Our institute studies walking machines that carry people and loads indoors. We need a battery-powered two-legged walking robot with parallel-link legs, a flat right foot and a rolling left foot, so that it can walk and also push itself along.

1. Quantity: one machine a year.
2. It carries 50 kg while walking on level floors, in 100 mm steps at one step a second.
3. It pushes off with the right foot and coasts on the left at 0.4 m/s.
4. Our seat or cargo plate stands on four feet 25 mm high, held by M6 screws 436 mm apart across the machine and 160 mm fore and aft. The faces under those feet are no more than 1.1 m above the floor when the robot stands.
5. It runs at 43.2 V from two of our battery packs in series. Each is 21.6 V nickel-metal hydride, 126 x 100 x 100 mm and 3.5 kg. No circuit may exceed 60 V.
6. Either foot can be lifted 40 mm clear of the floor.
7. Mass is at most 70 kg with batteries and without the seat. Two people must be able to lift it by hand.
8. Standing, it is at most 800 mm wide, hanging cables included, and 700 mm long.
9. On loss of power or an emergency stop the legs hold their position with the payload aboard, wherever the weight lies on the flat foot. Releasing the stop must start nothing.
10. Forces and moments are measured at each foot, and tilt at the body.
11. Any one leg drive can be changed with hand tools, without dismantling the body.
12. It works in dry, clean rooms.
13. We expect a robotics builder with a prototype workshop and printers, and suppliers for castings, mouldings, composites, machining, sheet metal, finishing and electronics.

# The design

**What one link has to bear**

I budget 61 kg for the machine. With 50 kg aboard, one foot carries 111 × 9.8 = 1,090 N whenever the other is in the air. Six links sharing that evenly would take 180 N each, but the weight is rarely centred between them. My estimates for the most loaded link, still to be tested, are 690 N with the weight over the foot's middle, 770 N when coasting, 1,400 N at the toe and 2,000 N over a corner of the sole. The first two must be held continuously, the third briefly, and the last at least by a brake. I estimate 45 mm/s for the standing leg's links and up to 210 mm/s for the swinging leg's.

A foot has six freedoms, so each leg gets six struts. I arrange them in three V pairs, each pair sharing one ball on the foot. Six single balls would be simpler, but at about 80 g a joint they add a quarter of a kilogram to each foot, the end that must be swung. The price is that the two struts of a pair can meet. I cut their yokes back so that the V closes to 13°, and the controller must limit the pose.

**Keeping the strut short**

A trapezoidal screw would hold without a brake. With a 3 mm lead, though, 220 mm/s means 4,400 rpm in a sliding nut. I take a 12 × 12 mm ball screw, which needs 1,100 rpm, and add a brake. A 150 W motor gives 0.18 N m at 6 A. Driving the screw directly it would push only 0.18 × 2π / 0.012 = 94 N. Through a 10:1 gearhead at 86% overall it pushes 810 N, and I rate the peak at 1,500 N. At 11,000 rpm the strut runs at 220 mm/s.

Gearhead, motor, brake and encoder are 168 mm long together. In line with the screw they would lift the seat's faces from 967 mm to about 1.13 m, past the limit. So they hang beside the tube, 60 mm from the screw, behind a 1:1 toothed belt. The gearhead hangs from a carrier that two screws draw outwards to tighten the belt.

A strut is 620 mm long closed and 970 mm open. Its thrust passes from the rod through the nut and screw into a pair of angular-contact bearings in the motor plate. At full stroke 360 mm of screw is in compression. With a 10 mm root and pinned ends it buckles at π² × 206,000 × 491 / 360² = 7.7 kN, well above 2 kN.

The rod is 23 mm aluminium tube with a 13 mm bore. Carbon tube would save about 110 g a strut, but I need an M18 × 1 thread for the nut and two grooves with tapped holes for guide rails. The rails stop the rod turning with the screw. A PTFE ring on the rod's head gives the second support inside the 40 mm outer tube. At full stroke ring and guide blocks span only 46 mm over their outer ends. That keeps the closed strut at 620 mm, but the blocks' side load there must be worked out before release, and the span lengthened if it is too much.

At the top, a bought needle-bearing universal joint is pinned into a mount under the body. It swings 45°, but toward the motor the belt guard meets the body at 37°.

**Where two struts meet**

Each strut ends in a yoke. Two yokes interleave on the stubs of an 18 mm ball, each with one side plate screwed on so that it can be assembled. At 2,000 N the more distant leg of a yoke bends the ball's 7.5 mm neck to about 300 MPa. The other strut's nearer leg can add 240 MPa there. That is beyond 6061's yield, so the ball is 42CrMo4, to be ordered quenched and tempered for 750 MPa. The yokes rock on flanged composite bushes good for 2 kN each; the nearer one takes about 59% of the strut's load, 1.2 kN.

**Two unlike feet**

Both feet have a top plate over a six-axis force sensor. The right one ends in a ribbed 7075 sole, 300 by 210 mm, with a 1 mm rubber pad. For the left I buy inline skates. A single skate would give no support sideways, so two stand 168 mm apart under an 8 mm bridge.

This makes the left foot tall: its balls are 163 mm above the floor, against 60 mm on the right. With the body's underside at 806 mm, the left leg's shortest strut has only 5.5 mm of closing stroke left. To lift that foot 40 mm, the robot must first stand about 35 mm taller on its right leg.

**The body**

Milling the body from solid would start from an 84 kg block (610 × 550 × 93 mm). I build it from a 10 mm floor plate, pocketed to a 2.5 mm skin between walls, ribs and screws, with eight mitred bars and two ribs pinned and screwed on. A 3 mm laser-cut rim ties their tops.

Two 25 mm cross tubes on posts carry the seat threads and the handles. The seat's feet lie 48 mm outside the posts, so 123 N at each gives 5.9 N m, or about 11 MPa at the post's screw hole.

The batteries lie left and right with the boards between them, the drivers stand ahead and behind, and the computer hangs on the rear wall. The struts' leads leave through four rubber-edged windows in the floor and hang in loops beside the struts. In dry, clean rooms the struts need no boots.

At one machine a year no mould or casting pattern is worth making, even for pieces needed twelve times. Most of those are milled or turned, with jigs for the cross holes. Sheet pieces are laser-cut. Motors, screws, guides, universal joints, sensors and skates are bought.

**Stopping, building and repair**

Each motor has a 0.6 N m brake that closes without power. One of 0.4 N m would hold 2,090 N, and 90 N to spare over a corner of the sole is too little under a rider. The twelve draw 12 × 9 = 108 W, so their 24 V converter gives 150 W. A self-holding relay drops when the stop is pressed or the computer's watchdog opens. The brakes close, and the main contactor follows 0.1 s later. Only a separate start button picks the relay up again.

I build the struts first, join them in pairs at their balls, hang the pairs under the floor once its walls and ribs stand, and then add the feet, electrics, rim and top tubes. To change a strut, I unplug its leads, drive out the pin at its upper joint, and take two nuts and two side plates off the ball.

**Against the brief**

- Quantity: met; nothing needs production tooling.
- 50 kg at one 100 mm step a second: missed until the left wheels have a brake, and then to be tested. The margins are thin, 210 of 220 mm/s, and 770 of 810 N when coasting. The left wheels have no brake, so nothing holds the robot fore and aft while it stands on them alone. They need one that closes without power and opens only for coasting; its force must be worked out so that a stop from 0.4 m/s doesn't tip the robot over.
- Coasting at 0.4 m/s: missed until the push is shortened, then to be tested. As modelled it ends with a strut leaning 34°, which must run at 0.4 × sin 33.7° = 222 mm/s, past its 220. Ended at 30°, it asks 0.4 × sin 30° = 200 mm/s.
- Seat: threads as asked, faces at 967 mm of 1,100; met. The plate must fit the 470 mm between the handles or be notched round them (its width is still to be asked of the institute), and spare cable coiled there must be tied clear first.
- Supply: 43.2 V is met; the 60 V limit is still to be shown. Thirty-six cells at 1.5 V reach only 54 V off the charger, but the current that braking motors feed back needs a clamp, still to be designed, in case the breaker opens.
- Foot lift: met, on the right with 105 mm of closing stroke, on the left only after standing up 35 mm.
- Mass: to be weighed. The pieces add up to about 64 kg before cables, over my budget but under 70 kg. The larger pulleys and the wheel brake come on top. At 67 kg, coasting would load a strut with 770 × 117 / 111 = 812 N, just past its 810 N, so weight must come off or a stronger motor go in. Two people would then lift about 34 kg each by the two handles, which must be tried.
- Size: the body is 610 mm wide, about 720 mm of 800 with hanging cables, and 627 mm of 700 long; met.
- Holding when stopped: missed at the sole's corners. The brake holds 0.6 × 10 × 2π / 0.012 = 3,140 N, but 2,000 N pulls the belt with 300 N and it is good for 260 N. That covers 1,730 N, so the toe is safe and the corners are not. Both pulleys must go from 16 to 24 teeth, which cuts the pull to 300 × 16 / 24 = 200 N but puts the belt where the head's screws now stand. Head, motor plate, tube flange and belt guard must all widen, and their room beside the next strut and under the body must still be checked.
- Restart: met; releasing the stop starts nothing.
- Measurement: a force sensor in each foot and an attitude sensor in the body. The force sensor's range is open: over a sole corner it must take 1,090 × 0.163 = 178 N m, so I must choose it by that.
- Changing a drive: to be tested. The body stays whole, but the room for driving out the pin is unproven.
- Dry, clean rooms: met; the struts would need boots anywhere else.

The model below still has the small pulleys and the free wheels. I won't release it for building until both are changed, since either could bring a rider down.

design.py (build123d, millimetres) builds the pieces and their assembly, and ends with product, the parts list, where each made piece names the folder of its shop programs. Part 1 of 4:

FILE: design.py
"""+x is the robot's left and -y its front. A strut is laid out from the centre of its upper joint, with z up its axis
and x toward its motor; its rod, collar and yoke have x pointing away from the other strut of the pair.
Every screw, fine thread and ball nut goes in with thread locker, and the edges of all pieces are broken by hand."""

import math
from functools import cache

from build123d import *


# Metric screws
PITCH = {3: 0.5, 4: 0.7, 5: 0.8, 6: 1.0}
TAP_DRILL = {3: 2.5, 4: 3.3, 5: 4.2, 6: 5.0}
CLEAR = {3: 3.4, 4: 4.5, 5: 5.5, 6: 6.6}
CAP_HEAD = {3: 5.5, 4: 7, 5: 8.5, 6: 10}  # ISO 4762
SUNK_HEAD = {3: 6.72, 4: 8.96, 5: 11.2}  # ISO 10642
BUTTON_HEAD = {3: 5.7, 4: 7.6}  # ISO 7380
COUNTERBORE = {3: 6, 4: 7.5}
KEY = {3: 2.5, 4: 3, 5: 4, 6: 5}
LOCK_WASHER, LOCK_WASHER_T = {3: (3.4, 7), 4: (4.4, 7.6)}, 1.8  # DIN 25201-4 wedge-lock pairs, under the screws that clamp thin sheet
FINE = 1  # pitch of the fine threads on tubes and rods
SLIP = 0.04  # taken off a spigot that slips into its bore
PRESS = 0.015  # interference of a bearing or bush that is pressed in
BOND = 0.08  # taken off a spigot that is bonded in
LEAD_IN = 0.4

# Pelvis
PELVIS_Z = 806
HALF_WIDTH, HALF_LENGTH, HALF_FRONT, HALF_SIDE = 305, 275, 98, 48
FLOOR_T, WALL_H, RIM_T = 10, 80, 3
DECK_Z = PELVIS_Z + FLOOR_T
RIM_Z = DECK_Z + WALL_H
TOP_Z = RIM_Z + RIM_T
WALL_T, WALL_SKIN, WALL_FLANGE, WALL_END, WALL_SCREW_IN = 12, 3, 12, 14, 7  # pocket behind each wall but the rear one
CORNER_ANGLE = math.degrees(math.atan2(HALF_LENGTH - HALF_SIDE, HALF_WIDTH - HALF_FRONT))
DIAGONAL = math.hypot(HALF_LENGTH - HALF_SIDE, HALF_WIDTH - HALF_FRONT)
END_MITRE, SIDE_MITRE = CORNER_ANGLE / 2, (90 - CORNER_ANGLE) / 2
WINDOW_H, WINDOW_R = 44, 6
DIAGONAL_WINDOWS = [(42, 141), (178, 255)]  # from the side corner
SIDE_WINDOW = (16, 80)
REAR_WINDOW_L = 120  # behind the computer
BAND_H, BAND_DEEP = 48, 0.5  # a skimmed band along each diagonal wall
DIAGONAL_SCREWS, END_SCREWS, SIDE_SCREWS = (75, 160, 235), (48, 148), (30, 66)  # along each wall
WALL_PIN, WALL_PIN_L, WALL_PIN_IN, RIB_PIN_X = 4, 12, 18, 85  # two spring pins stand each wall and rib on the floor
PANEL_L, PANEL_H, PANEL_T = 188, 74, 1
RIM_W, SWITCH_SHELF = 20, 228  # the rim widens to a shelf at the rear
RIB_Y, RIB_L, RIB_T = (-96, 64), 450, 10
RIB_WINDOWS, RIB_WINDOW_H = [(15, 78), (92, 155), (178, 217)], 46
POST_X, STRAP_X = 170, 205
CABLE_WINDOW, FLOOR_WINDOW_R = [(92, 110), (204, 110), (116, 206), (92, 206)], 8  # one in each quarter of the floor
FLOOR_SKIN, POCKET_R = 2.5, 6.5  # the floor is pocketed from below; it stays whole under walls, ribs and screws, and from each inner joint to rib and wall
END_POCKETS = [(-32, 32, 222, 260), (-32, 32, 174, 210)]  # from x, to x, from y, to y; at the front and at the rear
QUARTER_POCKETS = [(52, 76, 222, 260), (61, 86, 122, 210)]  # in each quarter
SIDE_POCKETS = [(82, 128, 72, 104), (140, 216, 72, 104), (148, 236, -88, -57)]  # left and right
UNIT_POCKETS = [(14, 66, -20, 56), (92, 132, -20, 56)]  # under the attitude sensor and the contactor
TRIM_T, TRIM_LIP = 1.5, 3  # rubber on the edges of those windows
WINDOW_MIDDLE, WINDOW_GATES = (130, 150), [(144, 128), (108, 184), (108, 126)]  # where the side, end and inner strut's leads pass

# Tubes and handles on top
CROSS_D, CROSS_WALL, CROSS_L, CROSS_Z = 25, 2, 524, 954
POST_W, POST_T, POST_SADDLE = 24, 20, 6
SEAT_X, SEAT_SCREW = 218, 6  # the seat or cargo plate is screwed on here, on four feet 25 high that lift it over the screw heads and leads
HANDLE_X, HANDLE_D, HANDLE_Z = 245, 20, 1012
HANDLE_R = 30  # bend radius
SADDLE_D, SADDLE_T, SADDLE_DEEP = 22, 2, 4
FRONT_D, FRONT_WALL, FRONT_L, FRONT_Z = 20, 2, 440, 920
SLEEVE_D, SLEEVE_L, SLEEVE_RIM, SLEEVE_RIM_T, SLEEVE_PLAY = 24, 48, 30, 8, 0.1
EYE_D, EYE_T, EYE_FOOT, EYE_SEAT = 36, 10, 20, 14
PLUG_PLAY, PLUG_RIM, PLUG_PAST = 0.3, 2, 9  # plugs fill the tubes where screws clamp them
WIRELESS, WIRELESS_X = (44, 24, 22), -140
SERVICE, SERVICE_X = (60, 16, 16), 74
MOTOR_PLUG, MOTOR_PLUGS = (34, 10, 8), [(116, 182, 921), (96, 202, 917), (64, 221, 922)]
TIE_MOUNT, TIE_MOUNT_AT = (20, 20, 4), 96  # under each diagonal wall, from its side corner

# Electrics inside the pelvis
BATTERY, BATTERY_X, BATTERY_SUNK, BATTERY_R = (126, 100, 100), 211, 2, 12
BATTERY_WINDOW = (104, 80)
STRAP_W, STRAP_T, STRAP_BEND, STRAP_END = 20, 1.5, 2, 9
CUSHION, CUSHION_SQUEEZE = (STRAP_W, 80, 3), 0.5
FUSE_HOLDER, FUSE_AT = (30, 12, 16), (72, 42, 908)
DRIVER, DRIVER_X, DRIVER_Y, DRIVER_HOLES = (24, 88, 56), (-70, -42, -14, 14, 42, 70), 166, 100
CONVERTER, CONVERTER_X, CONVERTER_Y, CONVERTER_HOLES = (48, 26, 54), (-105, -35, 35, 105), 88, 58
GYRO, GYRO_AT, GYRO_HOLES = (54, 58, 56), (40, 18), 64
CONTACTOR, CONTACTOR_AT, CONTACTOR_HOLES = (40, 40, 54), (112, 18), 52
FOOT_T = 3  # mounting feet of the bought units
BOARD, BOARD_HOLES, STANDOFF_H = (140, 60, 1.6), [(x, y) for x in (-66, 0, 66) for y in (-26, 26)], 30
POWER_AT, BRAKE_AT, SENSOR_AT = (-75, -54), (-75, 18), (75, -54)
BOARD_WINDOW = (122, 42)
SOCKET_PITCH, SOCKET_ROW = 20, 22  # each board has a front and a rear row of six sockets, one to a strut
HOME_ROW, COUNTER_SOCKETS, SENSOR_SUPPLY = 13, (-40, 0, 40), (-63, 0)
BRAKE_SOCKETS = {"supply": (-58, 0), "stop": (-46, 0), "link": (-30, -13), "start": (-12, -13), "coil": (52, 0)}
CARD, CARD_PITCH, CARD_HOLES = (150, 76, 1.6), 11.5, (140, 66)
BUS_Y, BUS_SOCKET, BUS_PINS = -28, (82, 10, 9.4), (80, 3, 7)  # the stack-through connector that carries supply and data from card to card
CARD_NAMES = ["Output card", "Counter card", "Counter card", "Counter card", "Force receiver card", "Processor card"]
COVER_W, COVER_DEEP, COVER_T, COVER_BEND, COVER_FLANGE, COVER_HOLES = 158, 76, 1.5, 2, 18, (180, 56)
VENT, VENT_PITCH, VENTS = (5, 50), 14, 9
SWITCH_Y, STOP_X, BREAKER_X, STOP_BUSH, BREAKER_BUSH = 241, 84, -84, 16, 12  # either side of the computer's leads
START_X, START_BUSH, START_PITCH, START_HEAD, START_BUTTON, START_DEEP, START_TABS = -56, 12, 0.75, (14, 1.5), (9, 2), 18, (5, 5)

# Joint layout: (outwards, rearwards) from the middle of the pelvis and of the foot
END_JOINT, SIDE_JOINT, INNER_JOINT = (106, 246), (274, 59), (42, 144)
JOINT_DROP = 28
OUTER_BALL, INNER_BALL = (30, 78), -70
RIGHT_FOOT, LEFT_FOOT = (-143, -10), (130, -20)
STROKE, SHORTEST = 350, 620  # ball to upper joint
JOINT_SWING, BALL_SWING = 45, 40
PAYLOAD = 50  # kg
# The motor gives 0.18 N m at 6 A, and 0.35 N m at the drivers' limit of 11.5 A, through 10 to 1 and a 12 mm lead, at 86%.
# Its 24 V winding may turn at 12,000 rpm: the drivers allow 11,000 (37 V), which only the swinging leg uses; the standing leg runs at 45 mm/s.
# On one foot with 50 kg aboard a strut bears up to 690 N with the weight over the foot's middle, 770 N when skating, 1,160 N at 100 mm
# fore or aft, 1,400 N at the toe and 2,000 N over a corner of the sole. The 0.6 N m brake holds 3,140 N without the help of friction.
STRUT_RATING = {"rated": 810, "peak": 1500, "speed": 220, "brake": True}

# Upper joint and its mount
JOINT_D, JOINT_HUB, JOINT_THROAT, JOINT_GAP, JOINT_EAR, TRUNNION_D = 20, 24, 11, 11, 5, 6
JOINT_PIN, JOINT_PIN_Z, JOINT_SOCKET = 4, 20, 8
MOUNT_L, MOUNT_W, MOUNT_T, MOUNT_H, MOUNT_HOLES = 50, 26, 5, 12, 37
MOUNT_PILOT, MOUNT_PILOT_H = 10, 3

# Strut, from the upper joint down
HEAD_Z, HEAD_D, HEAD_H = -16, 46, 38
HEAD_CAP, HEAD_ROOM, HEAD_VENT, HEAD_SEAT = 10.5, 29, 12, 12
HEAD_SCREWS = [(19 * math.cos(math.radians(a)), 19 * math.sin(math.radians(a))) for a in (75, 105, 255, 285)]
PLATE_Z, PLATE_T, PLATE_W, PLATE_BACK = HEAD_Z - HEAD_H, 18, 50, 24
MOTOR_X = 60
LUG_X, LUG_T, LUG_W, LUG_H = MOTOR_X + 23, 6, 28, 7
BOSS_D, BOSS_H, BOSS_SEAT = 31, 3, 3.5  # the plate's pilot, in a bore of the head that is wider than the belt's way
BEARING_LIP, BEARING_LIP_D = 3.5, 18
PLATE_POCKET, PLATE_POCKET_X, PLATE_POCKET_R = (16, 24, 14), 27, 4.5  # lightens the plate under the belt
BEARING_BORE, BEARING_D, BEARING_W = 8, 22, 14  # a pair of 708 angular-contact bearings
BEARING_Z = PLATE_Z + BOSS_H - BEARING_LIP - BEARING_W
SHIM_BORE, SHIM_T, NIP = 16, 0.5, 0.03  # the shim is picked at assembly so that the flange nips the outer rings by so much
CARRIER_X, CARRIER_T, CARRIER_SLIDE = (-25, 21.5), 6, 2
CARRIER_SCREWS = [(x, y) for x in (-20, 17) for y in (-20, 20)]
PULL_SCREWS, PULL_THREAD = (-5, 5), 6  # their holes lie between the gearhead's screws
GUARD_Z, GUARD_H, GUARD_WALL, GUARD_END, GUARD_NECK = -24, 19, 2, 36, 34
GUARD_BLOCK, GUARD_W, GUARD_POSTS, GUARD_POST_D = (15.5, 33), 46, [(27, -19), (27, 19)], 7.4
FLANGE_Z, FLANGE_D, FLANGE_T = PLATE_Z - PLATE_T, 46, 12
FLANGE_NOSE, FLANGE_ROOM, FLANGE_ROOF, FLANGE_BORE = 14, 30, 3, 17.5
GREASE_D, GREASE_ANGLE, GREASE_Z = 4, 35, -6  # a hole in the flange to grease the ball screw and vent the tube
TUBE_Z, TUBE_D, TUBE_WALL, TUBE_L, TUBE_THREAD = FLANGE_Z - FLANGE_T, 40, 1.5, 386, 19
TUBE_SEAT, TUBE_SEAT_L, TUBE_PIN, TUBE_PIN_L, TUBE_PIN_Z = 37.2, 16, 3, 5, -7  # bonded on the flange's nose, and clocked by two spring pins
NOTCH_W, NOTCH_L, CLOCK_Z = 3.1, 7, -8.5  # a screw in the collar's neck stands in a notch of the tube, and sets the yoke's axis parallel to the upper joint's
TAPE_W, TAPE_T = 25, 0.5
RING_D, RING_T, RING_SLOT, RING_SLOTS = 46, 3, (1.5, 5), (45, 135, 225, 315)  # slots for a DIN 1810 A hook spanner
COLLAR_Z, COLLAR_D, COLLAR_L, COLLAR_NECK = -457, 48, 46, 14
COLLAR_FLOOR, COLLAR_RELIEF, COLLAR_BORE, COLLAR_POCKET, COLLAR_OVERCUT = 16, 3, 24, 26, 0.5
PAD, PAD_W, COLLAR_FLAT = 23.3, 29, 22
BLOCK_Z = -31  # middle of the guide blocks, below the collar's top
HOME_ANGLE, HOME_Z, HOME_SCREW, HOME_SIZE, HOME_NOSE, HOME_NOSE_L = 115, -38, 8, (8, 6, 17), 4, 8

# Motor set, belt and ball screw
GEAR_D, GEAR_L, GEAR_RING, GEAR_RATIO = 40, 38, 3, 10
GEAR_PILOT, GEAR_PILOT_H, GEAR_PCD, GEAR_SCREW = 26, 2, 34, 4  # face of a size 40 planetary gearhead
GEAR_SHAFT, GEAR_SHAFT_L, GEAR_COLLAR, GEAR_COLLAR_H = 10, 26, 12, 3  # its keyed shaft
CARRIER_BORE = 18
MOTOR_D, MOTOR_L, MOTOR_SHAFT = 40, 64, 6
BRAKE_D, BRAKE_L, BRAKE_BAND, ENCODER_D, ENCODER_L = 45, 48, 15, 38, 15
BELT_PITCH, BELT_W, BELT_Z, PULLEY_TEETH = 5, 15, -38.5, 16  # HTD 5M: it may pull 260 N, and the peak force asks 245
PULLEY_HUB, PULLEY_FLANGE, PULLEY_FLANGE_T, PULLEY_FACE = 16, 28, 1, 16
PULLEY_R = PULLEY_TEETH * BELT_PITCH / math.tau
KEY_L, KEYWAY = 16, {8: (2, 1.2, 1), 10: (3, 1.8, 1.4)}  # DIN 6885 A keys drive both pulleys; by shaft: width, depth in the shaft and in the hub
SHAFT_END_Z, SCREW_KEY_Z = -30, -46
SCREW_D, SCREW_LEAD, SCREW_L, SCREW_TIP = 12, 12, 403.5, 8
TIP_GROOVE, TIP_CLIP_T, TIP_END = 6, 0.7, 2  # DIN 6799 clip behind the tip bush
NUT_D, NUT_L, NUT_THREAD, NUT_NOSE = 24, 26, 18, 12
LOCK_D, LOCK_H, LOCK_PITCH, LOCK_Z, LOCK_ROOM = 13, 6, 0.75, -36.5, 16  # the nut lies in the pulley, and clamps it to the inner rings
STOPPER_T, LOWER_STOPPER_D = 3, 34

# Rod and yoke, from the ball up
YOKE_H, YOKE_T, YOKE_BAR, YOKE_WEB, YOKE_WEB_Z = 78, 17, 12, 5, 22
YOKE_IN, SHANK_IN, SHANK_RELIEF = 7.5, 9.5, 14  # cut back toward the other strut, so that the V closes to 13 degrees
LEG_IN, LEG_T, LEG_SLOT = 12.5, 6, (18, 60, 5)
PIVOT_BORE, PIVOT_D, PIVOT_L, PIVOT_FLANGE, PIVOT_FLANGE_T = 8, 10, 5.5, 15, 1  # flanged composite bushes, good for 2 kN each when rocking
PIVOT_PLAY, PIVOT_END_PLAY = 0.03, 0.05
SIDE_Y = LEG_IN + LEG_T + PIVOT_FLANGE_T + PIVOT_END_PLAY
YOKE_SLOTS, YOKE_SLOT = (-9, -1.5, 6, 13.5), (27, 62, 4.5)
YOKE_SCREWS, SIDE_SCREWS_X, YOKE_PILOT = (-15, 15), (-4.5, 4.5), 6
ROD_END_FLANGE, ROD_END_H, ROD_END_PILOT, SHANK_D = 8, 59, 3, 22
ROD_S, ROD_D, ROD_L, ROD_FLAT = YOKE_H + ROD_END_H, 23, 376, 10
ROD_BORE, ROD_SPIGOT, ROD_SPIGOT_L, ROD_THREAD, ROD_CORE_L = 13, 17, 18, 11, 14
ROD_HEAD_D, ROD_HEAD_H, ROD_HEAD_WEB, ROD_HEAD_PLAY = 36, 16, 3, 0.1  # a cup, clamped on the rod by the ball nut
ROD_HEAD_S = ROD_S + ROD_L + ROD_HEAD_WEB - ROD_HEAD_H
SLIDE_D, SLIDE_W, SLIDE_T, SLIDE_Z, SLIDE_PLAY = 36.8, 4, 1.55, 9, 0.2  # the ring that guides the rod's head in the tube
RAIL_ANGLES = (-45, 45)
RAIL_S, RAIL_L, RAIL_W, RAIL_H, RAIL_PITCH, RAIL_SINK = 98, 400, 9, 6.5, 20, 3.5  # miniature guide, size 9
RAIL_SCREWS = (108, 168, 248, 328, 408, 488)
GROOVE_R, GROOVE_PAST, GROOVE_ROOM = 3.1, 3.5, 0.2  # one flank of its groove sets each rail straight, and the other leaves it room
BLOCK_L, BLOCK_W, BLOCK_H, BLOCK_HOLES = 28.9, 20, 10, (15, 10)

# Lower joint
BALL_D, BALL_NECK, STUB_END, STUB_SCREW, STUB_THREAD, BALL_H = 18, 7.5, 36, 6, 8.3, 25
NECK_R, NECK_END, NECK_TAPER = 1, 11.1, 1.2  # the neck clears the housing at the full swing
WASHER = (6.4, 12, 1.6)  # ISO 7089 M6
BUSH_D, BUSH_W, BUSH_MOUTH, BALL_PLAY = 22, 4, 16.8, 0.06
HOUSING_D, HOUSING_W, HOUSING_LIP, HOUSING_EDGE, COLUMN_W = 27, 12, 20, 1.5, 8
BASE_L, BASE_W, BASE_T, BASE_SUNK, BASE_HOLES, BASE_FILLET = 34, 20, 5, 1, 18, 3.2
CLIP_D, CLIP_T, CLIP_GROOVE = 23, 1, 1.1

# Feet
TOP_PLATE, TOP_PLATE_T = [(52, 76), (24, 104), (-84, 20)], 8
SENSOR_D, SENSOR_H, SENSOR_SUNK, SENSOR_PCD = 67, 25, 4, 50
PAD_T, SOLE_T, SOLE_HUB, SOLE_HUB_H, SOLE_RIB, SOLE_CROWN = 1, 4, 90, 17, 4, 56
SOLE_CORNERS = [(105, 86), (65, 150)]
SOLE_SEAT, SOLE_TIP, PAD_HOLE = 5, 0.5, 12
TOE_HOLE, TOE_HOLE_Y, ARCH_HOLE, ARCH_HOLE_X = 48, 118, 42, 76
BRIDGE_Z, BRIDGE, BRIDGE_SUNK = 110, (212, 120, 8), 1
ADAPTER, ADAPTER_WEB, ADAPTER_HOLES = (44, 100, 8), 3, 70
SKATE_TRACK, SKATE_AHEAD, SKATE_TOP, SKATE_W, SKATE_DECK, SKATE_PLAY = 168, 11, 99, 38, 82, 0.2
WHEEL_D, WHEEL_W, WHEEL_HUB, AXLE_D = 80, 24, 50, 8
WHEEL_BEARING_D, WHEEL_BEARING_W, WHEEL_SPACER = 22, 7, 11  # 608 bearings
AXLES = (-135, -45, 45, 135)

LOW, HIGH = (Align.CENTER, Align.CENTER, Align.MIN), (Align.CENTER, Align.CENTER, Align.MAX)
UP, DOWN = Vector(0, 0, 1), Vector(0, 0, -1)


# ---------------------------------------------------------------- sketches and cutters that several pieces share

def outline(points, plane=Plane.XY, radius=0):
    """A polygon on a plane, with its corners rounded if a radius is given."""
    area = sum(a[0] * b[1] - a[1] * b[0] for a, b in zip(points, [*points[1:], points[0]]))
    with BuildSketch(plane) as shape:
        Polygon(*(points if area > 0 else points[::-1]), align=None)
        if radius:
            fillet(shape.vertices(), radius)
    return shape.sketch


def half_section(*points):
    """(radius, z) corners of a piece that is revolved about z."""
    return outline(points, Plane.XZ)


def polar(radius, angle):
    return radius * math.cos(math.radians(angle)), radius * math.sin(math.radians(angle))


def bolt_circle(diameter, count, start=0):
    return [polar(diameter / 2, start + 360 * k / count) for k in range(count)]


def corners(size):
    return [(sx * size[0] / 2, sy * size[1] / 2) for sx in (-1, 1) for sy in (-1, 1)]


def eight(quarter):
    """An outline that is symmetric about both axes, from the corners of its first quarter."""
    half = [*quarter, *[(-x, y) for x, y in quarter[::-1]]]
    return [*half, *[(-x, -y) for x, y in half]]


def mouth(point, way):
    """A hole's place: its mouth at the point, going into the piece along the way."""
    return Plane(point, z_dir=-Vector(way)).location


@cache
def tapped(d, depth):
    """A blind tapped hole, down from z = 0: the thread, three pitches more of tap drill, and the drill's point."""
    r, floor = TAP_DRILL[d] / 2, depth + 3 * PITCH[d]
    with BuildPart() as hole:
        revolve(half_section((0, 1), (d / 2, 1), (d / 2, -depth), (r, -depth), (r, -floor), (0, -floor - 0.6 * r)), Axis.Z)
    return hole.part


@cache
def drilled(d, depth):
    """A blind hole, down from z = 0, with the drill's point."""
    with BuildPart() as hole:
        revolve(half_section((0, 1), (d / 2, 1), (d / 2, -depth), (0, -depth - 0.3 * d)), Axis.Z)
    return hole.part


@cache
def countersunk(d, depth):
    """A clearance hole for an ISO 10642 screw, down from z = 0."""
    r, rim = CLEAR[d] / 2, SUNK_HEAD[d] / 2
    with BuildPart() as hole:
        revolve(half_section((0, 1), (rim, 1), (rim, 0), (r, r - rim), (r, -depth), (0, -depth)), Axis.Z)
    return hole.part


@cache
def lead_in(d):
    """The chamfer at the mouth of a bore, down from z = 0."""
    with BuildPart() as cone:
        Cone(d / 2 - LEAD_IN, d / 2 + LEAD_IN, 2 * LEAD_IN, align=HIGH)
    return cone.part


def round_inside(sketch, radius):
    """The inside corners of an outline, rounded as a milling cutter leaves them."""
    face = sketch.faces()[0]
    hollow = [v for v in face.vertices() if sum(face.is_inside(Vector(v) + Vector(polar(0.3, a))) for a in range(2, 360, 8)) > 23]
    return face.fillet_2d(radius, hollow)


def shank_section():
    """The rod end's round, with a flat under each rail."""
    with BuildSketch() as section:
        Circle(SHANK_D / 2)
        with PolarLocations(ROD_FLAT, 2, RAIL_ANGLES[0], 180):
            Rectangle(SHANK_D, SHANK_D, align=(Align.MIN, Align.CENTER), mode=Mode.SUBTRACT)
    return section.sketch


# ---------------------------------------------------------------- pelvis

OCTAGON = eight([(HALF_WIDTH, HALF_SIDE), (HALF_FRONT, HALF_LENGTH)])


def wall_place(start, end):
    """A wall's outer face runs from start along x, its y points into the pelvis, and it stands on the floor plate."""
    along = (Vector(end) - Vector(start)).normalized()
    inward = UP.cross(along)
    upright = inward.dot(Vector(start)) < 0
    return Plane((*start, DECK_Z if upright else RIM_Z), x_dir=along, z_dir=UP if upright else DOWN).location


WALLS = [("Front wall", wall_place((-HALF_FRONT, -HALF_LENGTH), (HALF_FRONT, -HALF_LENGTH)), END_SCREWS),
         ("Rear wall", wall_place((HALF_FRONT, HALF_LENGTH), (-HALF_FRONT, HALF_LENGTH)), END_SCREWS),
         *[("Side wall", wall_place((s * HALF_WIDTH, -s * HALF_SIDE), (s * HALF_WIDTH, s * HALF_SIDE)), SIDE_SCREWS) for s in (-1, 1)],
         *[("Diagonal wall", wall_place((sx * HALF_WIDTH, sy * HALF_SIDE), (sx * HALF_FRONT, sy * HALF_LENGTH)), DIAGONAL_SCREWS) for sy in (-1, 1) for sx in (-1, 1)]]
WALL_SCREWS = [tuple((place * Pos(x, WALL_SCREW_IN)).position)[:2] for _, place, screws in WALLS for x in screws]
EYES = [WALL_SCREWS[9], WALL_SCREWS[12]]  # the middle screw of each front diagonal also holds the front tube
RIB_SCREWS = [(x, y) for y in RIB_Y for x in (-POST_X, 0, POST_X)]
WALL_LENGTHS = {"Front wall": 2 * HALF_FRONT, "Rear wall": 2 * HALF_FRONT, "Side wall": 2 * HALF_SIDE, "Diagonal wall": DIAGONAL}
WALL_PINS = [[tuple((place * Pos(x, WALL_SCREW_IN)).position)[:2] for x in (WALL_PIN_IN, WALL_LENGTHS[name] - WALL_PIN_IN)] for name, place, _ in WALLS]
RIB_PINS = [[(-RIB_PIN_X, y), (RIB_PIN_X, y)] for y in RIB_Y]
FLOOR_PINS = [(x, y, FLOOR_T) for pair in WALL_PINS + RIB_PINS for x, y in pair]
PIN_IN_FLOOR, PIN_IN_WALL = WALL_PIN_L / 2, WALL_PIN_L / 2 + 1
PAIRS = [((END_JOINT[0], -END_JOINT[1]), (SIDE_JOINT[0], -SIDE_JOINT[1]), (OUTER_BALL[0], -OUTER_BALL[1])),
         (END_JOINT, SIDE_JOINT, OUTER_BALL),
         ((INNER_JOINT[0], -INNER_JOINT[1]), INNER_JOINT, (INNER_BALL, 0))]  # two upper joints and their ball, on the left leg
MOUNTS = [Plane((s * joint[0], joint[1]), x_dir=(s * (b[0] - a[0]), b[1] - a[1]), z_dir=UP).location for s in (-1, 1) for a, b, _ in PAIRS for joint in (a, b)]
MOUNT_SCREWS = [tuple((place * Pos(s * MOUNT_HOLES / 2, 0)).position)[:2] for place in MOUNTS for s in (-1, 1)]
DRIVERS = [(x, s * DRIVER_Y) for s in (-1, 1) for x in DRIVER_X]
UNIT_SCREWS = [*[(x, y + s * DRIVER_HOLES / 2) for x, y in DRIVERS for s in (-1, 1)],
               *[(x + s * CONVERTER_HOLES / 2, CONVERTER_Y) for x in CONVERTER_X for s in (-1, 1)],
               *[(x + s * span / 2, y) for (x, y), span in ((GYRO_AT, GYRO_HOLES), (CONTACTOR_AT, CONTACTOR_HOLES)) for s in (-1, 1)]]
STANDOFFS = [(x + u, y + v) for x, y in (POWER_AT, BRAKE_AT, SENSOR_AT) for u, v in BOARD_HOLES]
FLOOR_POCKETS = [((sx * (x0 + x1) / 2, sy * (y0 + y1) / 2), (x1 - x0, y1 - y0))
                 for pockets, sides in ((END_POCKETS, [(1, -1), (1, 1)]), (QUARTER_POCKETS, corners((2, 2))), (SIDE_POCKETS, [(-1, 1), (1, 1)]), (UNIT_POCKETS, [(1, 1)]))
                 for x0, x1, y0, y1 in pockets for sx, sy in sides]  # middle and size


def make_pelvis_floor():
    with BuildPart() as floor:
        extrude(outline(OCTAGON), FLOOR_T)
        for sx, sy in corners((2, 2)):
            extrude(outline([(sx * x, sy * y) for x, y in CABLE_WINDOW], radius=FLOOR_WINDOW_R), FLOOR_T, mode=Mode.SUBTRACT)
        with BuildSketch():  # air comes up under the boards and the batteries
            with Locations(POWER_AT, BRAKE_AT, SENSOR_AT):
                RectangleRounded(*BOARD_WINDOW, FLOOR_WINDOW_R)
            with Locations((-BATTERY_X, 0), (BATTERY_X, 0)):
                RectangleRounded(*BATTERY_WINDOW, FLOOR_WINDOW_R)
        extrude(amount=FLOOR_T, mode=Mode.SUBTRACT)
        with BuildSketch(Plane.XY.offset(FLOOR_T)):
            with Locations((-BATTERY_X, 0), (BATTERY_X, 0)):
                RectangleRounded(BATTERY[0] + 1, BATTERY[1] + 1, BATTERY_R)
        extrude(amount=-BATTERY_SUNK, mode=Mode.SUBTRACT)
        with BuildSketch():
            for middle, size in FLOOR_POCKETS:
                with Locations(middle):
                    RectangleRounded(*size, POCKET_R)
        extrude(amount=FLOOR_T - FLOOR_SKIN, mode=Mode.SUBTRACT)
        for d, points in ((MOUNT_PILOT, [place.position for place in MOUNTS]), (5, MOUNT_SCREWS), (3, UNIT_SCREWS + STANDOFFS)):
            with Locations(*points):
                Hole(d / 2)
        with Locations(*[mouth(point, UP) for point in WALL_SCREWS + RIB_SCREWS]):
            add(countersunk(4, FLOOR_T), mode=Mode.SUBTRACT)
        with Locations(*FLOOR_PINS):
            add(drilled(WALL_PIN, PIN_IN_FLOOR), mode=Mode.SUBTRACT)
    return floor.part


def make_edge_trim():
    window = outline(CABLE_WINDOW, radius=FLOOR_WINDOW_R)
    with BuildPart() as trim:
        extrude(offset(window, TRIM_LIP, mode=Mode.PRIVATE), FLOOR_T / 2 + TRIM_T, both=True)
        extrude(offset(window, 2 * TRIM_LIP, mode=Mode.PRIVATE) - window, FLOOR_T / 2, both=True, mode=Mode.SUBTRACT)
        extrude(offset(window, -TRIM_T, mode=Mode.PRIVATE), FLOOR_T, both=True, mode=Mode.SUBTRACT)
    return trim.part


def pin_holes(length, z=0):
    """The mouths of a wall's two pin holes, in its edge at z."""
    return [(x, WALL_SCREW_IN, z) for x in (WALL_PIN_IN, length - WALL_PIN_IN)]


def wall(length, mitres, screws, windows=()):
    """A mitred bar, pocketed from inside, with tapped holes through its upper and lower flange."""
    first, last = (WALL_T * math.tan(math.radians(m)) for m in mitres)
    inside = Plane((0, WALL_T, WALL_H / 2), x_dir=(1, 0, 0), z_dir=(0, -1, 0))
    with BuildPart() as bar:
        extrude(outline([(0, 0), (length, 0), (length - last, WALL_T), (first, WALL_T)]), WALL_H)
        with BuildSketch(inside), Locations((length / 2, 0)):
            RectangleRounded(length - 2 * WALL_END, WALL_H - 2 * WALL_FLANGE, WINDOW_R)
        extrude(amount=WALL_T - WALL_SKIN, mode=Mode.SUBTRACT)
        for start, end in windows:
            with BuildSketch(inside), Locations(((start + end) / 2, 0)):
                RectangleRounded(end - start, WINDOW_H, WINDOW_R)
            extrude(amount=WALL_T, mode=Mode.SUBTRACT)
        with Locations(*[(x, WALL_SCREW_IN) for x in screws]):
            Hole(2)
        with Locations(*[mouth(point, UP) for point in pin_holes(length)]):
            add(drilled(WALL_PIN, PIN_IN_WALL), mode=Mode.SUBTRACT)
    return bar.part


def make_front_wall():
    return wall(2 * HALF_FRONT, (END_MITRE, END_MITRE), END_SCREWS)


def make_side_wall():
    return wall(2 * HALF_SIDE, (SIDE_MITRE, SIDE_MITRE), SIDE_SCREWS, [SIDE_WINDOW])


def make_diagonal_wall():
    with BuildPart() as bar:
        add(wall(DIAGONAL, (SIDE_MITRE, END_MITRE), DIAGONAL_SCREWS, DIAGONAL_WINDOWS))
        with Locations((DIAGONAL / 2, 0, WALL_H / 2)):
            Box(DIAGONAL + 2, 2 * BAND_DEEP, BAND_H, mode=Mode.SUBTRACT)
        with Locations(*pin_holes(DIAGONAL, WALL_H)):  # two of the four stand on their other edge
            add(drilled(WALL_PIN, PIN_IN_WALL), mode=Mode.SUBTRACT)
    return bar.part


COMPUTER_SCREWS = {d: [(HALF_FRONT + u, 0, WALL_H / 2 + v) for u, v in corners(span)] for d, span in ((4, CARD_HOLES), (3, COVER_HOLES))}


def make_rear_wall():  # left solid to carry the computer
    mitre = WALL_T * math.tan(math.radians(END_MITRE))
    with BuildPart() as bar:
        extrude(outline([(0, 0), (2 * HALF_FRONT, 0), (2 * HALF_FRONT - mitre, WALL_T), (mitre, WALL_T)]), WALL_H)
        with BuildSketch(Plane.XZ), Locations((HALF_FRONT, WALL_H / 2)):
            RectangleRounded(REAR_WINDOW_L, WINDOW_H, WINDOW_R)
        extrude(amount=-WALL_T, mode=Mode.SUBTRACT)
        with Locations(*[mouth((x, WALL_SCREW_IN, z), way) for x in END_SCREWS for z, way in ((0, UP), (WALL_H, DOWN))]):
            add(tapped(4, WALL_FLANGE), mode=Mode.SUBTRACT)
        with Locations(*[mouth(point, UP) for point in pin_holes(2 * HALF_FRONT)]):
            add(drilled(WALL_PIN, PIN_IN_WALL), mode=Mode.SUBTRACT)
        for d, points in COMPUTER_SCREWS.items():
            with Locations(*[mouth(point, (0, 1, 0)) for point in points]):
                Hole(d / 2)
    return bar.part


def make_front_panel():
    with BuildPart() as panel:
        extrude(outline(eight([(PANEL_L / 2, PANEL_H / 2)]), radius=1), PANEL_T)
    return panel.part


RIB_TOP_HOLES = [(-STRAP_X, 4), (-POST_X, 5), (0, 4), (POST_X, 5), (STRAP_X, 4)]


def make_rib():
    with BuildPart() as rib:
        Box(RIB_L, RIB_T, WALL_H, align=LOW)
        with BuildSketch(Plane.XZ):
            for start, end in RIB_WINDOWS:
                with Locations(*[(s * (start + end) / 2, WALL_H / 2) for s in (-1, 1)]):
                    RectangleRounded(end - start, RIB_WINDOW_H, FLOOR_WINDOW_R)
        extrude(amount=RIB_T, both=True, mode=Mode.SUBTRACT)
        with Locations(*[mouth((x, 0, 0), UP) for x in (-POST_X, 0, POST_X)]):
            add(tapped(4, WALL_FLANGE), mode=Mode.SUBTRACT)
        with Locations(*[mouth((x, 0, 0), UP) for x in (-RIB_PIN_X, RIB_PIN_X)]):
            add(drilled(WALL_PIN, PIN_IN_WALL), mode=Mode.SUBTRACT)
        for x, d in RIB_TOP_HOLES:
            with Locations((x, 0, WALL_H)):
                add(tapped(d, WALL_FLANGE), mode=Mode.SUBTRACT)
    return rib.part


def make_pelvis_rim():
    with BuildPart() as rim:
        with BuildSketch():
            add(outline(OCTAGON))
            with BuildSketch(mode=Mode.SUBTRACT) as bays:
                add(outline(OCTAGON))
                offset(amount=-RIM_W, kind=Kind.INTERSECTION)
                with Locations(*[(0, y) for y in RIB_Y]):
                    Rectangle(2 * HALF_WIDTH, RIM_W, mode=Mode.SUBTRACT)
                with Locations((0, SWITCH_SHELF)):
                    Rectangle(2 * HALF_WIDTH, HALF_LENGTH, align=(Align.CENTER, Align.MIN), mode=Mode.SUBTRACT)
                fillet(bays.vertices(), 5)
        extrude(amount=RIM_T)
        with Locations(*WALL_SCREWS):
            Hole(CLEAR[4] / 2)
        for x, d in RIB_TOP_HOLES:
            with Locations(*[(x, y) for y in RIB_Y]):
                Hole(CLEAR[d] / 2)
        for x, d in ((STOP_X, STOP_BUSH), (START_X, START_BUSH), (BREAKER_X, BREAKER_BUSH)):
            with Locations((x, SWITCH_Y)):
                Hole(d / 2 + 0.1)
    return rim.part


def make_joint_mount():
    with BuildPart() as mount:
        extrude(outline(eight([(MOUNT_L / 2, MOUNT_W / 2 + 1)]), radius=5), -MOUNT_T)
        Cylinder(MOUNT_W / 2, MOUNT_H, align=HIGH)
        Cylinder((MOUNT_PILOT - SLIP) / 2, MOUNT_PILOT_H, align=LOW)
        chamfer(mount.edges().sort_by(Axis.Z)[-1], LEAD_IN)
        with Locations(mouth((0, 0, -MOUNT_H), UP)):
            Cylinder(JOINT_D / 2, JOINT_SOCKET, align=HIGH, mode=Mode.SUBTRACT)
            add(lead_in(JOINT_D), mode=Mode.SUBTRACT)
        with GridLocations(MOUNT_HOLES, 0, 2, 1):
            Hole(CLEAR[5] / 2)
        with Locations(mouth((0, 0, JOINT_PIN_Z - JOINT_DROP), (0, 1, 0))):
            Hole(JOINT_PIN / 2)
    return mount.part


CROSS_HOLES = [(POST_X, 5), (SEAT_X, SEAT_SCREW), (HANDLE_X, 6)]


def make_cross_tube():
    with BuildPart() as tube:
        with BuildSketch(Plane.YZ):
            Circle(CROSS_D / 2)
            Circle(CROSS_D / 2 - CROSS_WALL, mode=Mode.SUBTRACT)
        extrude(amount=CROSS_L / 2, both=True)
        for x, d in CROSS_HOLES:
            with GridLocations(2 * x, 0, 2, 1):
                Hole(CLEAR[d] / 2)
    return tube.part


CROSS_PLUG = (CROSS_D, CROSS_WALL, [(CROSS_L / 2 - HANDLE_X, 6), (CROSS_L / 2 - POST_X, 5)])
SEAT_DEPTH = CROSS_L / 2 - SEAT_X
FRONT_PLUG = (FRONT_D, FRONT_WALL, [(FRONT_L / 2 - abs(EYES[0][0]), 4)])


def tube_plug(d, wall, screws):
    """Its rim lies on the tube's end at z = 0; each screw, given by its depth and size, passes along x."""
    r, length = (d - 2 * wall - PLUG_PLAY) / 2, round(screws[-1][0]) + PLUG_PAST
    with BuildPart() as plug:
        revolve(half_section((0, -PLUG_RIM), (d / 2, -PLUG_RIM), (d / 2, 0), (r, 0), (r, length - 1), (r - 1, length), (0, length)), Axis.Z)
        for depth, size in screws:
            with Locations(mouth((0, 0, depth), (1, 0, 0))):
                Hole(CLEAR[size] / 2)
    return plug.part


def make_cross_plug():
    with BuildPart() as plug:
        add(tube_plug(*CROSS_PLUG))
        with Locations(mouth((0, 0, SEAT_DEPTH), (1, 0, 0))):  # the seat's thread
            Hole(SEAT_SCREW / 2)
    return plug.part


def make_front_plug():
    return tube_plug(*FRONT_PLUG)


def make_tube_post():
    with BuildPart() as post:
        with BuildSketch(Plane.YZ):
            Rectangle(POST_W, CROSS_Z - TOP_Z - CROSS_D / 2 + POST_SADDLE, align=(Align.CENTER, Align.MIN))
            with Locations((0, CROSS_Z - TOP_Z)):
                Circle(CROSS_D / 2, mode=Mode.SUBTRACT)
        extrude(amount=POST_T / 2, both=True)
        Hole(CLEAR[5] / 2)
    return post.part


HANDLE_SPAN, HANDLE_RISE, HANDLE_THREAD = RIB_Y[1] - RIB_Y[0], HANDLE_Z - CROSS_Z - CROSS_D / 2 - SADDLE_T, 10


def make_handle():
    with BuildPart() as handle:
        with BuildLine(Plane.YZ) as path:
            FilletPolyline((0, 0), (0, HANDLE_RISE), (HANDLE_SPAN, HANDLE_RISE), (HANDLE_SPAN, 0), radius=HANDLE_R)
        with BuildSketch():
            Circle(HANDLE_D / 2)
        sweep(path=path.line)
        with Locations(*[mouth((0, y, 0), UP) for y in (0, HANDLE_SPAN)]):
            add(tapped(6, HANDLE_THREAD), mode=Mode.SUBTRACT)
    return handle.part


def make_handle_saddle():  # tube saddle for 25 mm tube
    with BuildPart() as saddle:
        Cylinder(SADDLE_D / 2, SADDLE_T + SADDLE_DEEP, align=HIGH)
        with Locations((0, 0, -SADDLE_T - CROSS_D / 2)):
            Cylinder(CROSS_D / 2, 2 * SADDLE_D, rotation=(0, 90, 0), mode=Mode.SUBTRACT)
        Hole(CLEAR[6] / 2)
    return saddle.part


def make_front_tube():
    with BuildPart() as tube:
        with BuildSketch(Plane.YZ):
            Circle(FRONT_D / 2)
            Circle(FRONT_D / 2 - FRONT_WALL, mode=Mode.SUBTRACT)
        extrude(amount=FRONT_L / 2, both=True)
        with Locations(*[(x, 0) for x, _ in EYES]):
            Hole(CLEAR[4] / 2)
    return tube.part


def make_tube_sleeve():
    r, body = (FRONT_D + SLEEVE_PLAY) / 2, (SLEEVE_D - SLIP) / 2
    with BuildPart() as sleeve:
        revolve(half_section((r, -SLEEVE_RIM_T), (SLEEVE_RIM / 2, -SLEEVE_RIM_T), (SLEEVE_RIM / 2, 0), (body, 0), (body, SLEEVE_L - 1), (body - 1, SLEEVE_L), (r, SLEEVE_L)), Axis.Z)
        with Locations(mouth((0, 0, EYE_T / 2), (1, 0, 0))):
            Hole(CLEAR[4] / 2)
    return sleeve.part


def make_tube_eye():
    with BuildPart() as eye:
        with BuildSketch() as side:
            Circle(EYE_D / 2)
            Rectangle(EYE_FOOT, FRONT_Z - TOP_Z, align=(Align.CENTER, Align.MAX))
        extrude(round_inside(side.sketch, 4.5), EYE_T / 2, both=True)
        Hole(SLEEVE_D / 2)
        with Locations(mouth((0, EYE_D / 2, 0), (0, -1, 0))):
            CounterBoreHole(CLEAR[4] / 2, COUNTERBORE[4] / 2, EYE_D / 2 - EYE_SEAT)
    return eye.part


def bent_strip(points, thickness, radius):
    """The edge of a sheet whose middle runs through the points, bent at an inside radius."""
    with BuildSketch() as edge:
        with BuildLine():
            FilletPolyline(*points, radius=radius + thickness / 2)
        trace(line_width=thickness)
    return edge.sketch


STRAP_RISE = DECK_Z - BATTERY_SUNK + BATTERY[2] + CUSHION[2] - CUSHION_SQUEEZE - TOP_Z
STRAP_PATH = [(y, z + STRAP_T / 2) for y, z in [(RIB_Y[0] - STRAP_END, 0), (-BATTERY[1] / 2 - 2, 0), (-BATTERY[1] / 2 - 2, STRAP_RISE), (BATTERY[1] / 2 + 2, STRAP_RISE), (BATTERY[1] / 2 + 2, 0), (RIB_Y[1] + STRAP_END, 0)]]


def make_battery_strap():
    with BuildPart() as strap:
        with BuildSketch(Plane.YZ):
            add(bent_strip(STRAP_PATH, STRAP_T, STRAP_BEND))
        extrude(amount=STRAP_W / 2, both=True)
        with Locations(*[(0, y) for y in RIB_Y]):
            Hole(CLEAR[4] / 2)
    return strap.part


def make_battery_cushion():
    with BuildPart() as cushion:
        extrude(outline(eight([(CUSHION[0] / 2, CUSHION[1] / 2)]), radius=2), CUSHION[2])
    return cushion.part


COVER_PATH = [(s * x, z) for s in (-1, 1) for x, z in [(COVER_W / 2 + COVER_FLANGE, COVER_T / 2), (COVER_W / 2, COVER_T / 2), (COVER_W / 2, COVER_DEEP - COVER_T / 2)][::-s]]


def make_computer_cover():
    with BuildPart() as cover:
        with BuildSketch(Plane.XZ):
            add(bent_strip(COVER_PATH, COVER_T, COVER_BEND))
        extrude(amount=WALL_H / 2, both=True)
        with BuildSketch(), GridLocations(VENT_PITCH, 0, VENTS, 1):
            SlotOverall(VENT[1], VENT[0], rotation=90)
        extrude(amount=COVER_DEEP, mode=Mode.SUBTRACT)
        with Locations(*corners(COVER_HOLES)):
            Hole(CLEAR[3] / 2)
    return cover.part


# ---------------------------------------------------------------- electrics

def circuit_board():
    with BuildPart() as board:
        extrude(outline(eight([(BOARD[0] / 2, BOARD[1] / 2)])), BOARD[2])
        with Locations(*BOARD_HOLES):
            Hole(1.6)
    return board.part


def make_power_board():
    return circuit_board()


def make_brake_board():
    return circuit_board()


def make_sensor_board():
    return circuit_board()


def make_battery():  # eighteen D cells in a shrunk sleeve
    with BuildPart() as pack:
        Box(*BATTERY, align=LOW)
        fillet(pack.edges().filter_by(Axis.Z), BATTERY_R)
        fillet(pack.edges().group_by(Axis.Z)[-1], 6)
    return pack.part


def footed_case(size, holes, along_x=True):
    """The case of a bought unit, on a foot with two screw holes."""
    span = (holes, 0) if along_x else (0, holes)
    with BuildPart() as case:
        Box(*size, align=LOW)
        fillet(case.edges().filter_by(Axis.Z), 2)
        Box(span[0] + 8 if along_x else size[0], size[1] if along_x else span[1] + 8, FOOT_T, align=LOW)
        with Locations((span[0] / 2, span[1] / 2), (-span[0] / 2, -span[1] / 2)):
            Hole(CLEAR[3] / 2)
    return case.part


def make_servo_driver():
    with BuildPart() as driver:
        add(footed_case(DRIVER, DRIVER_HOLES, along_x=False))
        with Locations((DRIVER[0] / 2, 0, FOOT_T + 3)), GridLocations(0, 10, 1, 8):  # cooling fins
            Box(12, 6, DRIVER[2], align=LOW, mode=Mode.SUBTRACT)
        with Locations((-3, 0, DRIVER[2])):  # socket strip: supply, command, motor
            Box(10, DRIVER[1] - 12, 6, align=LOW)
    return driver.part


def make_converter():
    with BuildPart() as converter:
        add(footed_case(CONVERTER, CONVERTER_HOLES))
        with Locations((0, 0, CONVERTER[2])):  # socket strip: in, out
            Box(CONVERTER[0] - 8, 10, 6, align=LOW)
    return converter.part


def make_attitude_sensor():
    with BuildPart() as sensor:
        add(footed_case(GYRO, GYRO_HOLES))
        with Locations((0, 0, GYRO[2])):
            Box(24, 10, 6, align=LOW)
    return sensor.part


def make_contactor():
    with BuildPart() as contactor:
        add(footed_case(CONTACTOR, CONTACTOR_HOLES))
        with Locations((0, 0, CONTACTOR[2])), GridLocations(22, 22, 2, 2):  # two main and two coil terminals
            Cylinder(4, 6, align=LOW)
    return contactor.part


def make_card(last=False):
    """A computer card with its spacers, chips and top-edge socket; its bus pins plug into the next card."""
    with BuildPart() as card:
        with Locations((0, 0, CARD_PITCH)):
            Box(*CARD, align=HIGH)
        with Locations(*corners(CARD_HOLES)):
            Cylinder(4, CARD_PITCH, align=LOW)
            Hole(CLEAR[4] / 2)
        with Locations((0, 0, CARD_PITCH - CARD[2])):
            with GridLocations(40, 0, 3, 1):
                Box(26, 26, 3, align=HIGH)
            with Locations((0, CARD[1] / 2 - 5)):
                Box(116, 10, 8, align=HIGH)
            with Locations((0, BUS_Y)):
                Box(*BUS_SOCKET, align=HIGH)
        with Locations((0, BUS_Y)):
            Box(*[size + 0.1 for size in BUS_PINS], align=LOW, mode=Mode.SUBTRACT)
        if not last:
            with Locations((0, BUS_Y, CARD_PITCH)):
                Box(*BUS_PINS, align=LOW)
    return card.part


def switch_body(size, bush):
    with BuildPart() as body:
        Box(*size, align=HIGH)
        Cylinder(bush / 2, 10, align=LOW)
    return body.part


def make_panel_nut(bush):
    with BuildPart() as nut:
        with BuildSketch():
            RegularPolygon(bush / 2 + 2, 6, major_radius=False)
            Circle(bush / 2, mode=Mode.SUBTRACT)
        extrude(amount=3)
    return nut.part


def make_stop_switch():
    return switch_body((22, 22, 30), STOP_BUSH)


def make_stop_button():
    with BuildPart() as button:
        revolve(half_section((0, 0), (6, 0), (6, 5), (15, 5), (15, 10), (11, 13), (0, 14)), Axis.Z)
    return button.part


def make_start_switch():
    """Its head lies on the panel at z = 0."""
    with BuildPart() as switch:
        Cylinder(START_HEAD[0] / 2, START_HEAD[1], align=LOW)
        chamfer(switch.edges().sort_by(Axis.Z)[-1], 0.8)
        Cylinder(START_BUSH / 2, START_BUSH, align=HIGH)
        Cylinder(START_BUSH / 2 - 1, START_DEEP, align=HIGH)
        with Locations((0, 0, -START_DEEP)), GridLocations(START_TABS[0], 0, 2, 1):
            Box(0.5, 2.2, START_TABS[1], align=HIGH)
        Cylinder(START_BUTTON[0] / 2, START_HEAD[1] + START_BUTTON[1], align=LOW)
    return switch.part


def make_start_nut():
    with BuildPart() as nut:
        with BuildSketch():
            RegularPolygon(START_HEAD[0] / 2, 6, major_radius=False, rotation=30)
            Circle(START_BUSH / 2, mode=Mode.SUBTRACT)
        extrude(amount=-3)
    return nut.part


def make_breaker():
    return switch_body((32, 19, 36), BREAKER_BUSH)


def make_breaker_lever():
    with BuildPart() as lever:
        Cone(2, 3, 16, align=LOW)
    return lever.part


def make_charging_plug():
    with BuildPart() as plug:
        Box(8, 9, 28, align=LOW)
        with Locations((0, 0, 28)):
            Box(10, 12, 13, align=HIGH)
            Box(7, 9, 10, align=HIGH, mode=Mode.SUBTRACT)
    return plug.part


def make_motor_plug():
    with BuildPart() as plug:
        Box(*MOTOR_PLUG)
        Box(MOTOR_PLUG[0] / 3, MOTOR_PLUG[1] + 2, MOTOR_PLUG[2] + 2)
    return plug.part


def make_fuse_holder():
    with BuildPart() as holder:
        Box(FUSE_HOLDER[0], FUSE_HOLDER[1], FUSE_HOLDER[2] / 2)
        Box(FUSE_HOLDER[0] - 8, FUSE_HOLDER[1] - 2, FUSE_HOLDER[2], align=LOW)  # cap over the blade fuse
    return holder.part


def make_valve_plug():
    with BuildPart() as plug:
        Box(8, 6, 16, align=LOW)
        with Locations((0, 0, 16)):
            Box(6, 4, 8, align=HIGH, mode=Mode.SUBTRACT)
    return plug.part


def make_tie_mount():
    with BuildPart() as mount:
        Box(*TIE_MOUNT, align=HIGH)
        with Locations((0, 0, -TIE_MOUNT[2] / 2)):
            Box(TIE_MOUNT[0], 5, 1.5, mode=Mode.SUBTRACT)
    return mount.part


SERVICE_Y = -CROSS_D / 2 - SERVICE[1] / 2


def make_service_plug():  # on a pad that fits the cross tube
    with BuildPart() as plug:
        with Locations((0, SERVICE_Y)):
            Box(*SERVICE)
            Box(SERVICE[0] / 3, SERVICE[1] + 6, SERVICE[2] + 2)
        Cylinder(CROSS_D / 2, 2 * SERVICE[0], rotation=(0, 90, 0), mode=Mode.SUBTRACT)
    return plug.part

def make_wireless_adapter():
    with BuildPart() as adapter:
        with Locations((0, 0, CROSS_D / 2 - 3)):
            Box(WIRELESS[0], WIRELESS[1], WIRELESS[2] + 3, align=LOW)
        fillet(adapter.edges().filter_by(Axis.Y).group_by(Axis.Z)[-1], 3)
        Cylinder(CROSS_D / 2, 2 * WIRELESS[0], rotation=(0, 90, 0), mode=Mode.SUBTRACT)
    return adapter.part


# ---------------------------------------------------------------- strut

def make_joint_yoke():
    with BuildPart() as yoke:
        with Locations((0, 0, JOINT_HUB)):
            Cylinder((JOINT_D - SLIP) / 2, JOINT_HUB + JOINT_EAR, align=HIGH)
        chamfer(yoke.edges().sort_by(Axis.Z)[-1], LEAD_IN)
        with BuildSketch(Plane.YZ):
            Circle(JOINT_EAR)
            ear = [(JOINT_EAR, 0), (JOINT_EAR, 4), (JOINT_D / 2 + 1, JOINT_THROAT + 3), (JOINT_D / 2 + 1, JOINT_HUB)]
            add(outline([*ear, *[(-y, z) for y, z in ear[::-1]]]))
        extrude(amount=JOINT_D, both=True, mode=Mode.INTERSECT)
        Box(JOINT_GAP, JOINT_D, 2 * JOINT_THROAT, mode=Mode.SUBTRACT)
        Hole(JOINT_D / 4)
        with Locations(mouth((0, 0, 0), (1, 0, 0))):
            Hole(TRUNNION_D / 2)
        with Locations(mouth((0, 0, JOINT_PIN_Z), (0, 1, 0))):
            Hole(JOINT_PIN / 2)
    return yoke.part


def make_joint_cross():
    with BuildPart() as cross:
        Box(JOINT_GAP - 0.1, JOINT_GAP - 0.1, 9)
        for turn in ((90, 0, 0), (0, 90, 0)):
            Cylinder(TRUNNION_D / 2 - 0.03, JOINT_D - 1.2, rotation=turn)
    return cross.part


def make_strut_head():
    with BuildPart() as head:
        Cylinder(HEAD_D / 2, HEAD_H, align=HIGH)
        Cylinder(JOINT_D / 2, JOINT_SOCKET, align=HIGH, mode=Mode.SUBTRACT)
        add(lead_in(JOINT_D), mode=Mode.SUBTRACT)
        Hole(HEAD_VENT / 2)
        with BuildSketch(Plane.XY.offset(-HEAD_H)), Locations((HEAD_D / 2, 0)):  # room for the pulley, open to the belt
            SlotCenterToCenter(HEAD_D, HEAD_ROOM)
        extrude(amount=HEAD_H - HEAD_CAP, mode=Mode.SUBTRACT)
        with Locations(mouth((0, 0, -HEAD_H), UP)):
            Hole(BOSS_D / 2, BOSS_SEAT)
            add(lead_in(BOSS_D), mode=Mode.SUBTRACT)
        with Locations(*HEAD_SCREWS):
            CounterBoreHole(CLEAR[3] / 2, COUNTERBORE[3] / 2, HEAD_SEAT)
        with Locations(mouth((0, 0, -JOINT_PIN_Z - HEAD_Z), (1, 0, 0))):
            Hole(JOINT_PIN / 2)
    return head.part


def make_motor_plate():
    with BuildPart() as plate:
        with BuildSketch() as plan:
            add(outline([(-PLATE_BACK, -PLATE_W / 2), (LUG_X + LUG_T, -PLATE_W / 2), (LUG_X + LUG_T, PLATE_W / 2), (-PLATE_BACK, PLATE_W / 2)]))
            chamfer(plan.vertices().group_by(Axis.X)[0], 8)
            chamfer(plan.vertices().group_by(Axis.X)[-1], 3)
        extrude(amount=-PLATE_T)
        Cylinder((BOSS_D - SLIP) / 2, BOSS_H, align=LOW)
        chamfer(plate.edges().sort_by(Axis.Z)[-1], LEAD_IN)
        with Locations((LUG_X + LUG_T / 2, 0)):
            Box(LUG_T, LUG_W, LUG_H, align=LOW)
        with BuildSketch(), Locations((MOTOR_X - 0.5, 0)):
            SlotCenterToCenter(CARRIER_SLIDE, GEAR_D + 1)
        extrude(amount=-PLATE_T, mode=Mode.SUBTRACT)
        with BuildSketch(), Locations((PLATE_POCKET_X, 0)):
            RectangleRounded(*PLATE_POCKET[:2], PLATE_POCKET_R)
        extrude(amount=-PLATE_POCKET[2], mode=Mode.SUBTRACT)
        Hole(BEARING_LIP_D / 2)
        with Locations(mouth((0, 0, -PLATE_T), UP)):
            Cylinder(BEARING_D / 2, PLATE_T + BOSS_H - BEARING_LIP, align=HIGH, mode=Mode.SUBTRACT)
            add(lead_in(BEARING_D), mode=Mode.SUBTRACT)
        with Locations(*HEAD_SCREWS):
            Hole(CLEAR[3] / 2)
        with Locations(*GUARD_POSTS, *[(MOTOR_X + x, y) for x, y in CARRIER_SCREWS]):
            add(tapped(3, 8), mode=Mode.SUBTRACT)
        with Locations(*[mouth((LUG_X + LUG_T, y, CARRIER_T / 2), (-1, 0, 0)) for y in PULL_SCREWS]):
            Hole(CLEAR[3] / 2, LUG_T + 1)
    return plate.part


GEAR_SCREWS, CARRIER_SEAT = bolt_circle(GEAR_PCD, 4, 45), GEAR_PILOT_H + 0.2


def make_motor_carrier():
    with BuildPart() as carrier:
        extrude(outline([(x, s * PLATE_W / 2) for s in (-1, 1) for x in CARRIER_X[::-s]], radius=3), CARRIER_T)
        Hole(CARRIER_BORE / 2)
        with Locations(mouth((0, 0, 0), UP)):
            Hole(GEAR_PILOT / 2, CARRIER_SEAT)
            add(lead_in(GEAR_PILOT), mode=Mode.SUBTRACT)
        with BuildSketch(), Locations(*CARRIER_SCREWS):
            SlotCenterToCenter(CARRIER_SLIDE, CLEAR[3])
        extrude(amount=CARRIER_T, mode=Mode.SUBTRACT)
        with Locations(*[(x, y, CARRIER_T) for x, y in GEAR_SCREWS]):
            add(countersunk(GEAR_SCREW, CARRIER_T), mode=Mode.SUBTRACT)
        with Locations(*[mouth((CARRIER_X[1], y, CARRIER_T / 2), (-1, 0, 0)) for y in PULL_SCREWS]):
            add(tapped(3, PULL_THREAD), mode=Mode.SUBTRACT)
    return carrier.part


def make_belt_guard():
    with BuildPart() as guard:
        with BuildSketch(mode=Mode.PRIVATE) as plan:
            add(outline([(x, s * GUARD_W / 2) for s in (-1, 1) for x in GUARD_BLOCK[::-s]], radius=1))
            with Locations(((GUARD_BLOCK[1] + MOTOR_X) / 2, 0)):
                Rectangle(MOTOR_X - GUARD_BLOCK[1] + 2, GUARD_NECK)
            with Locations((MOTOR_X, 0)):
                Circle(GUARD_END / 2)
            Circle(HEAD_D / 2 + 0.5, mode=Mode.SUBTRACT)
        extrude(round_inside(plan.sketch, 4.5), -GUARD_H)
        with BuildSketch(Plane.XY.offset(-GUARD_WALL)):
            Rectangle(MOTOR_X, GUARD_NECK - 2 * GUARD_WALL, align=(Align.MIN, Align.CENTER))
            with Locations((MOTOR_X, 0)):
                Circle(GUARD_END / 2 - GUARD_WALL)
        extrude(amount=-GUARD_H, mode=Mode.SUBTRACT)
        with Locations(*GUARD_POSTS):
            Cylinder(GUARD_POST_D / 2, GUARD_Z - PLATE_Z, align=HIGH)
            Hole(CLEAR[3] / 2)
    return guard.part


FLANGE_SPIGOT = BEARING_Z - SHIM_T + NIP - FLANGE_Z
GREASE_HOLE = (*polar(FLANGE_D / 2, GREASE_ANGLE), GREASE_Z)


def make_tube_flange():
    spigot, nose, end = (BEARING_D - SLIP) / 2, (TUBE_SEAT - BOND) / 2, -FLANGE_T - FLANGE_NOSE
    with BuildPart() as flange:
        revolve(half_section((FLANGE_BORE / 2, FLANGE_SPIGOT), (spigot - LEAD_IN, FLANGE_SPIGOT), (spigot, FLANGE_SPIGOT - LEAD_IN), (spigot, 0), (FLANGE_D / 2, 0),
                             (FLANGE_D / 2, 1 - FLANGE_T), (FLANGE_D / 2 - 1, -FLANGE_T), (nose, -FLANGE_T), (nose, end + 0.8), (nose - 0.8, end),
                             (FLANGE_ROOM / 2, end), (FLANGE_ROOM / 2, -FLANGE_ROOF), (FLANGE_BORE / 2, -FLANGE_ROOF)), Axis.Z)
        with Locations(*HEAD_SCREWS):
            add(tapped(3, 7.5), mode=Mode.SUBTRACT)
        with Locations(mouth((0, 0, TUBE_PIN_Z - FLANGE_T), (0, 1, 0))):
            Hole(TUBE_PIN / 2)
        with Locations(mouth(GREASE_HOLE, polar(-1, GREASE_ANGLE))):
            Hole(GREASE_D / 2, FLANGE_D / 2)
    return flange.part


def make_outer_tube():
    bore, r, seat = TUBE_D / 2 - TUBE_WALL, TUBE_D / 2, TUBE_SEAT / 2
    with BuildPart() as tube:
        revolve(half_section((seat, 0), (r, 0), (r, 0.6 - TUBE_L), (r - 0.6, -TUBE_L), (bore + LEAD_IN, -TUBE_L), (bore, LEAD_IN - TUBE_L), (bore, -TUBE_SEAT_L), (seat, -TUBE_SEAT_L)), Axis.Z)
        with Locations(mouth((0, 0, TUBE_PIN_Z), (0, 1, 0))):
            Hole(TUBE_PIN / 2)
        with BuildSketch(Plane.YZ), Locations((0, -TUBE_L)):
            SlotOverall(2 * NOTCH_L, NOTCH_W, rotation=90)
        extrude(amount=TUBE_D, mode=Mode.SUBTRACT)
    return tube.part


def make_tube_tape():  # wound round the tube's top, over the pins
    return bearing_ring(TUBE_D, TUBE_D + 2 * TAPE_T, TAPE_W)
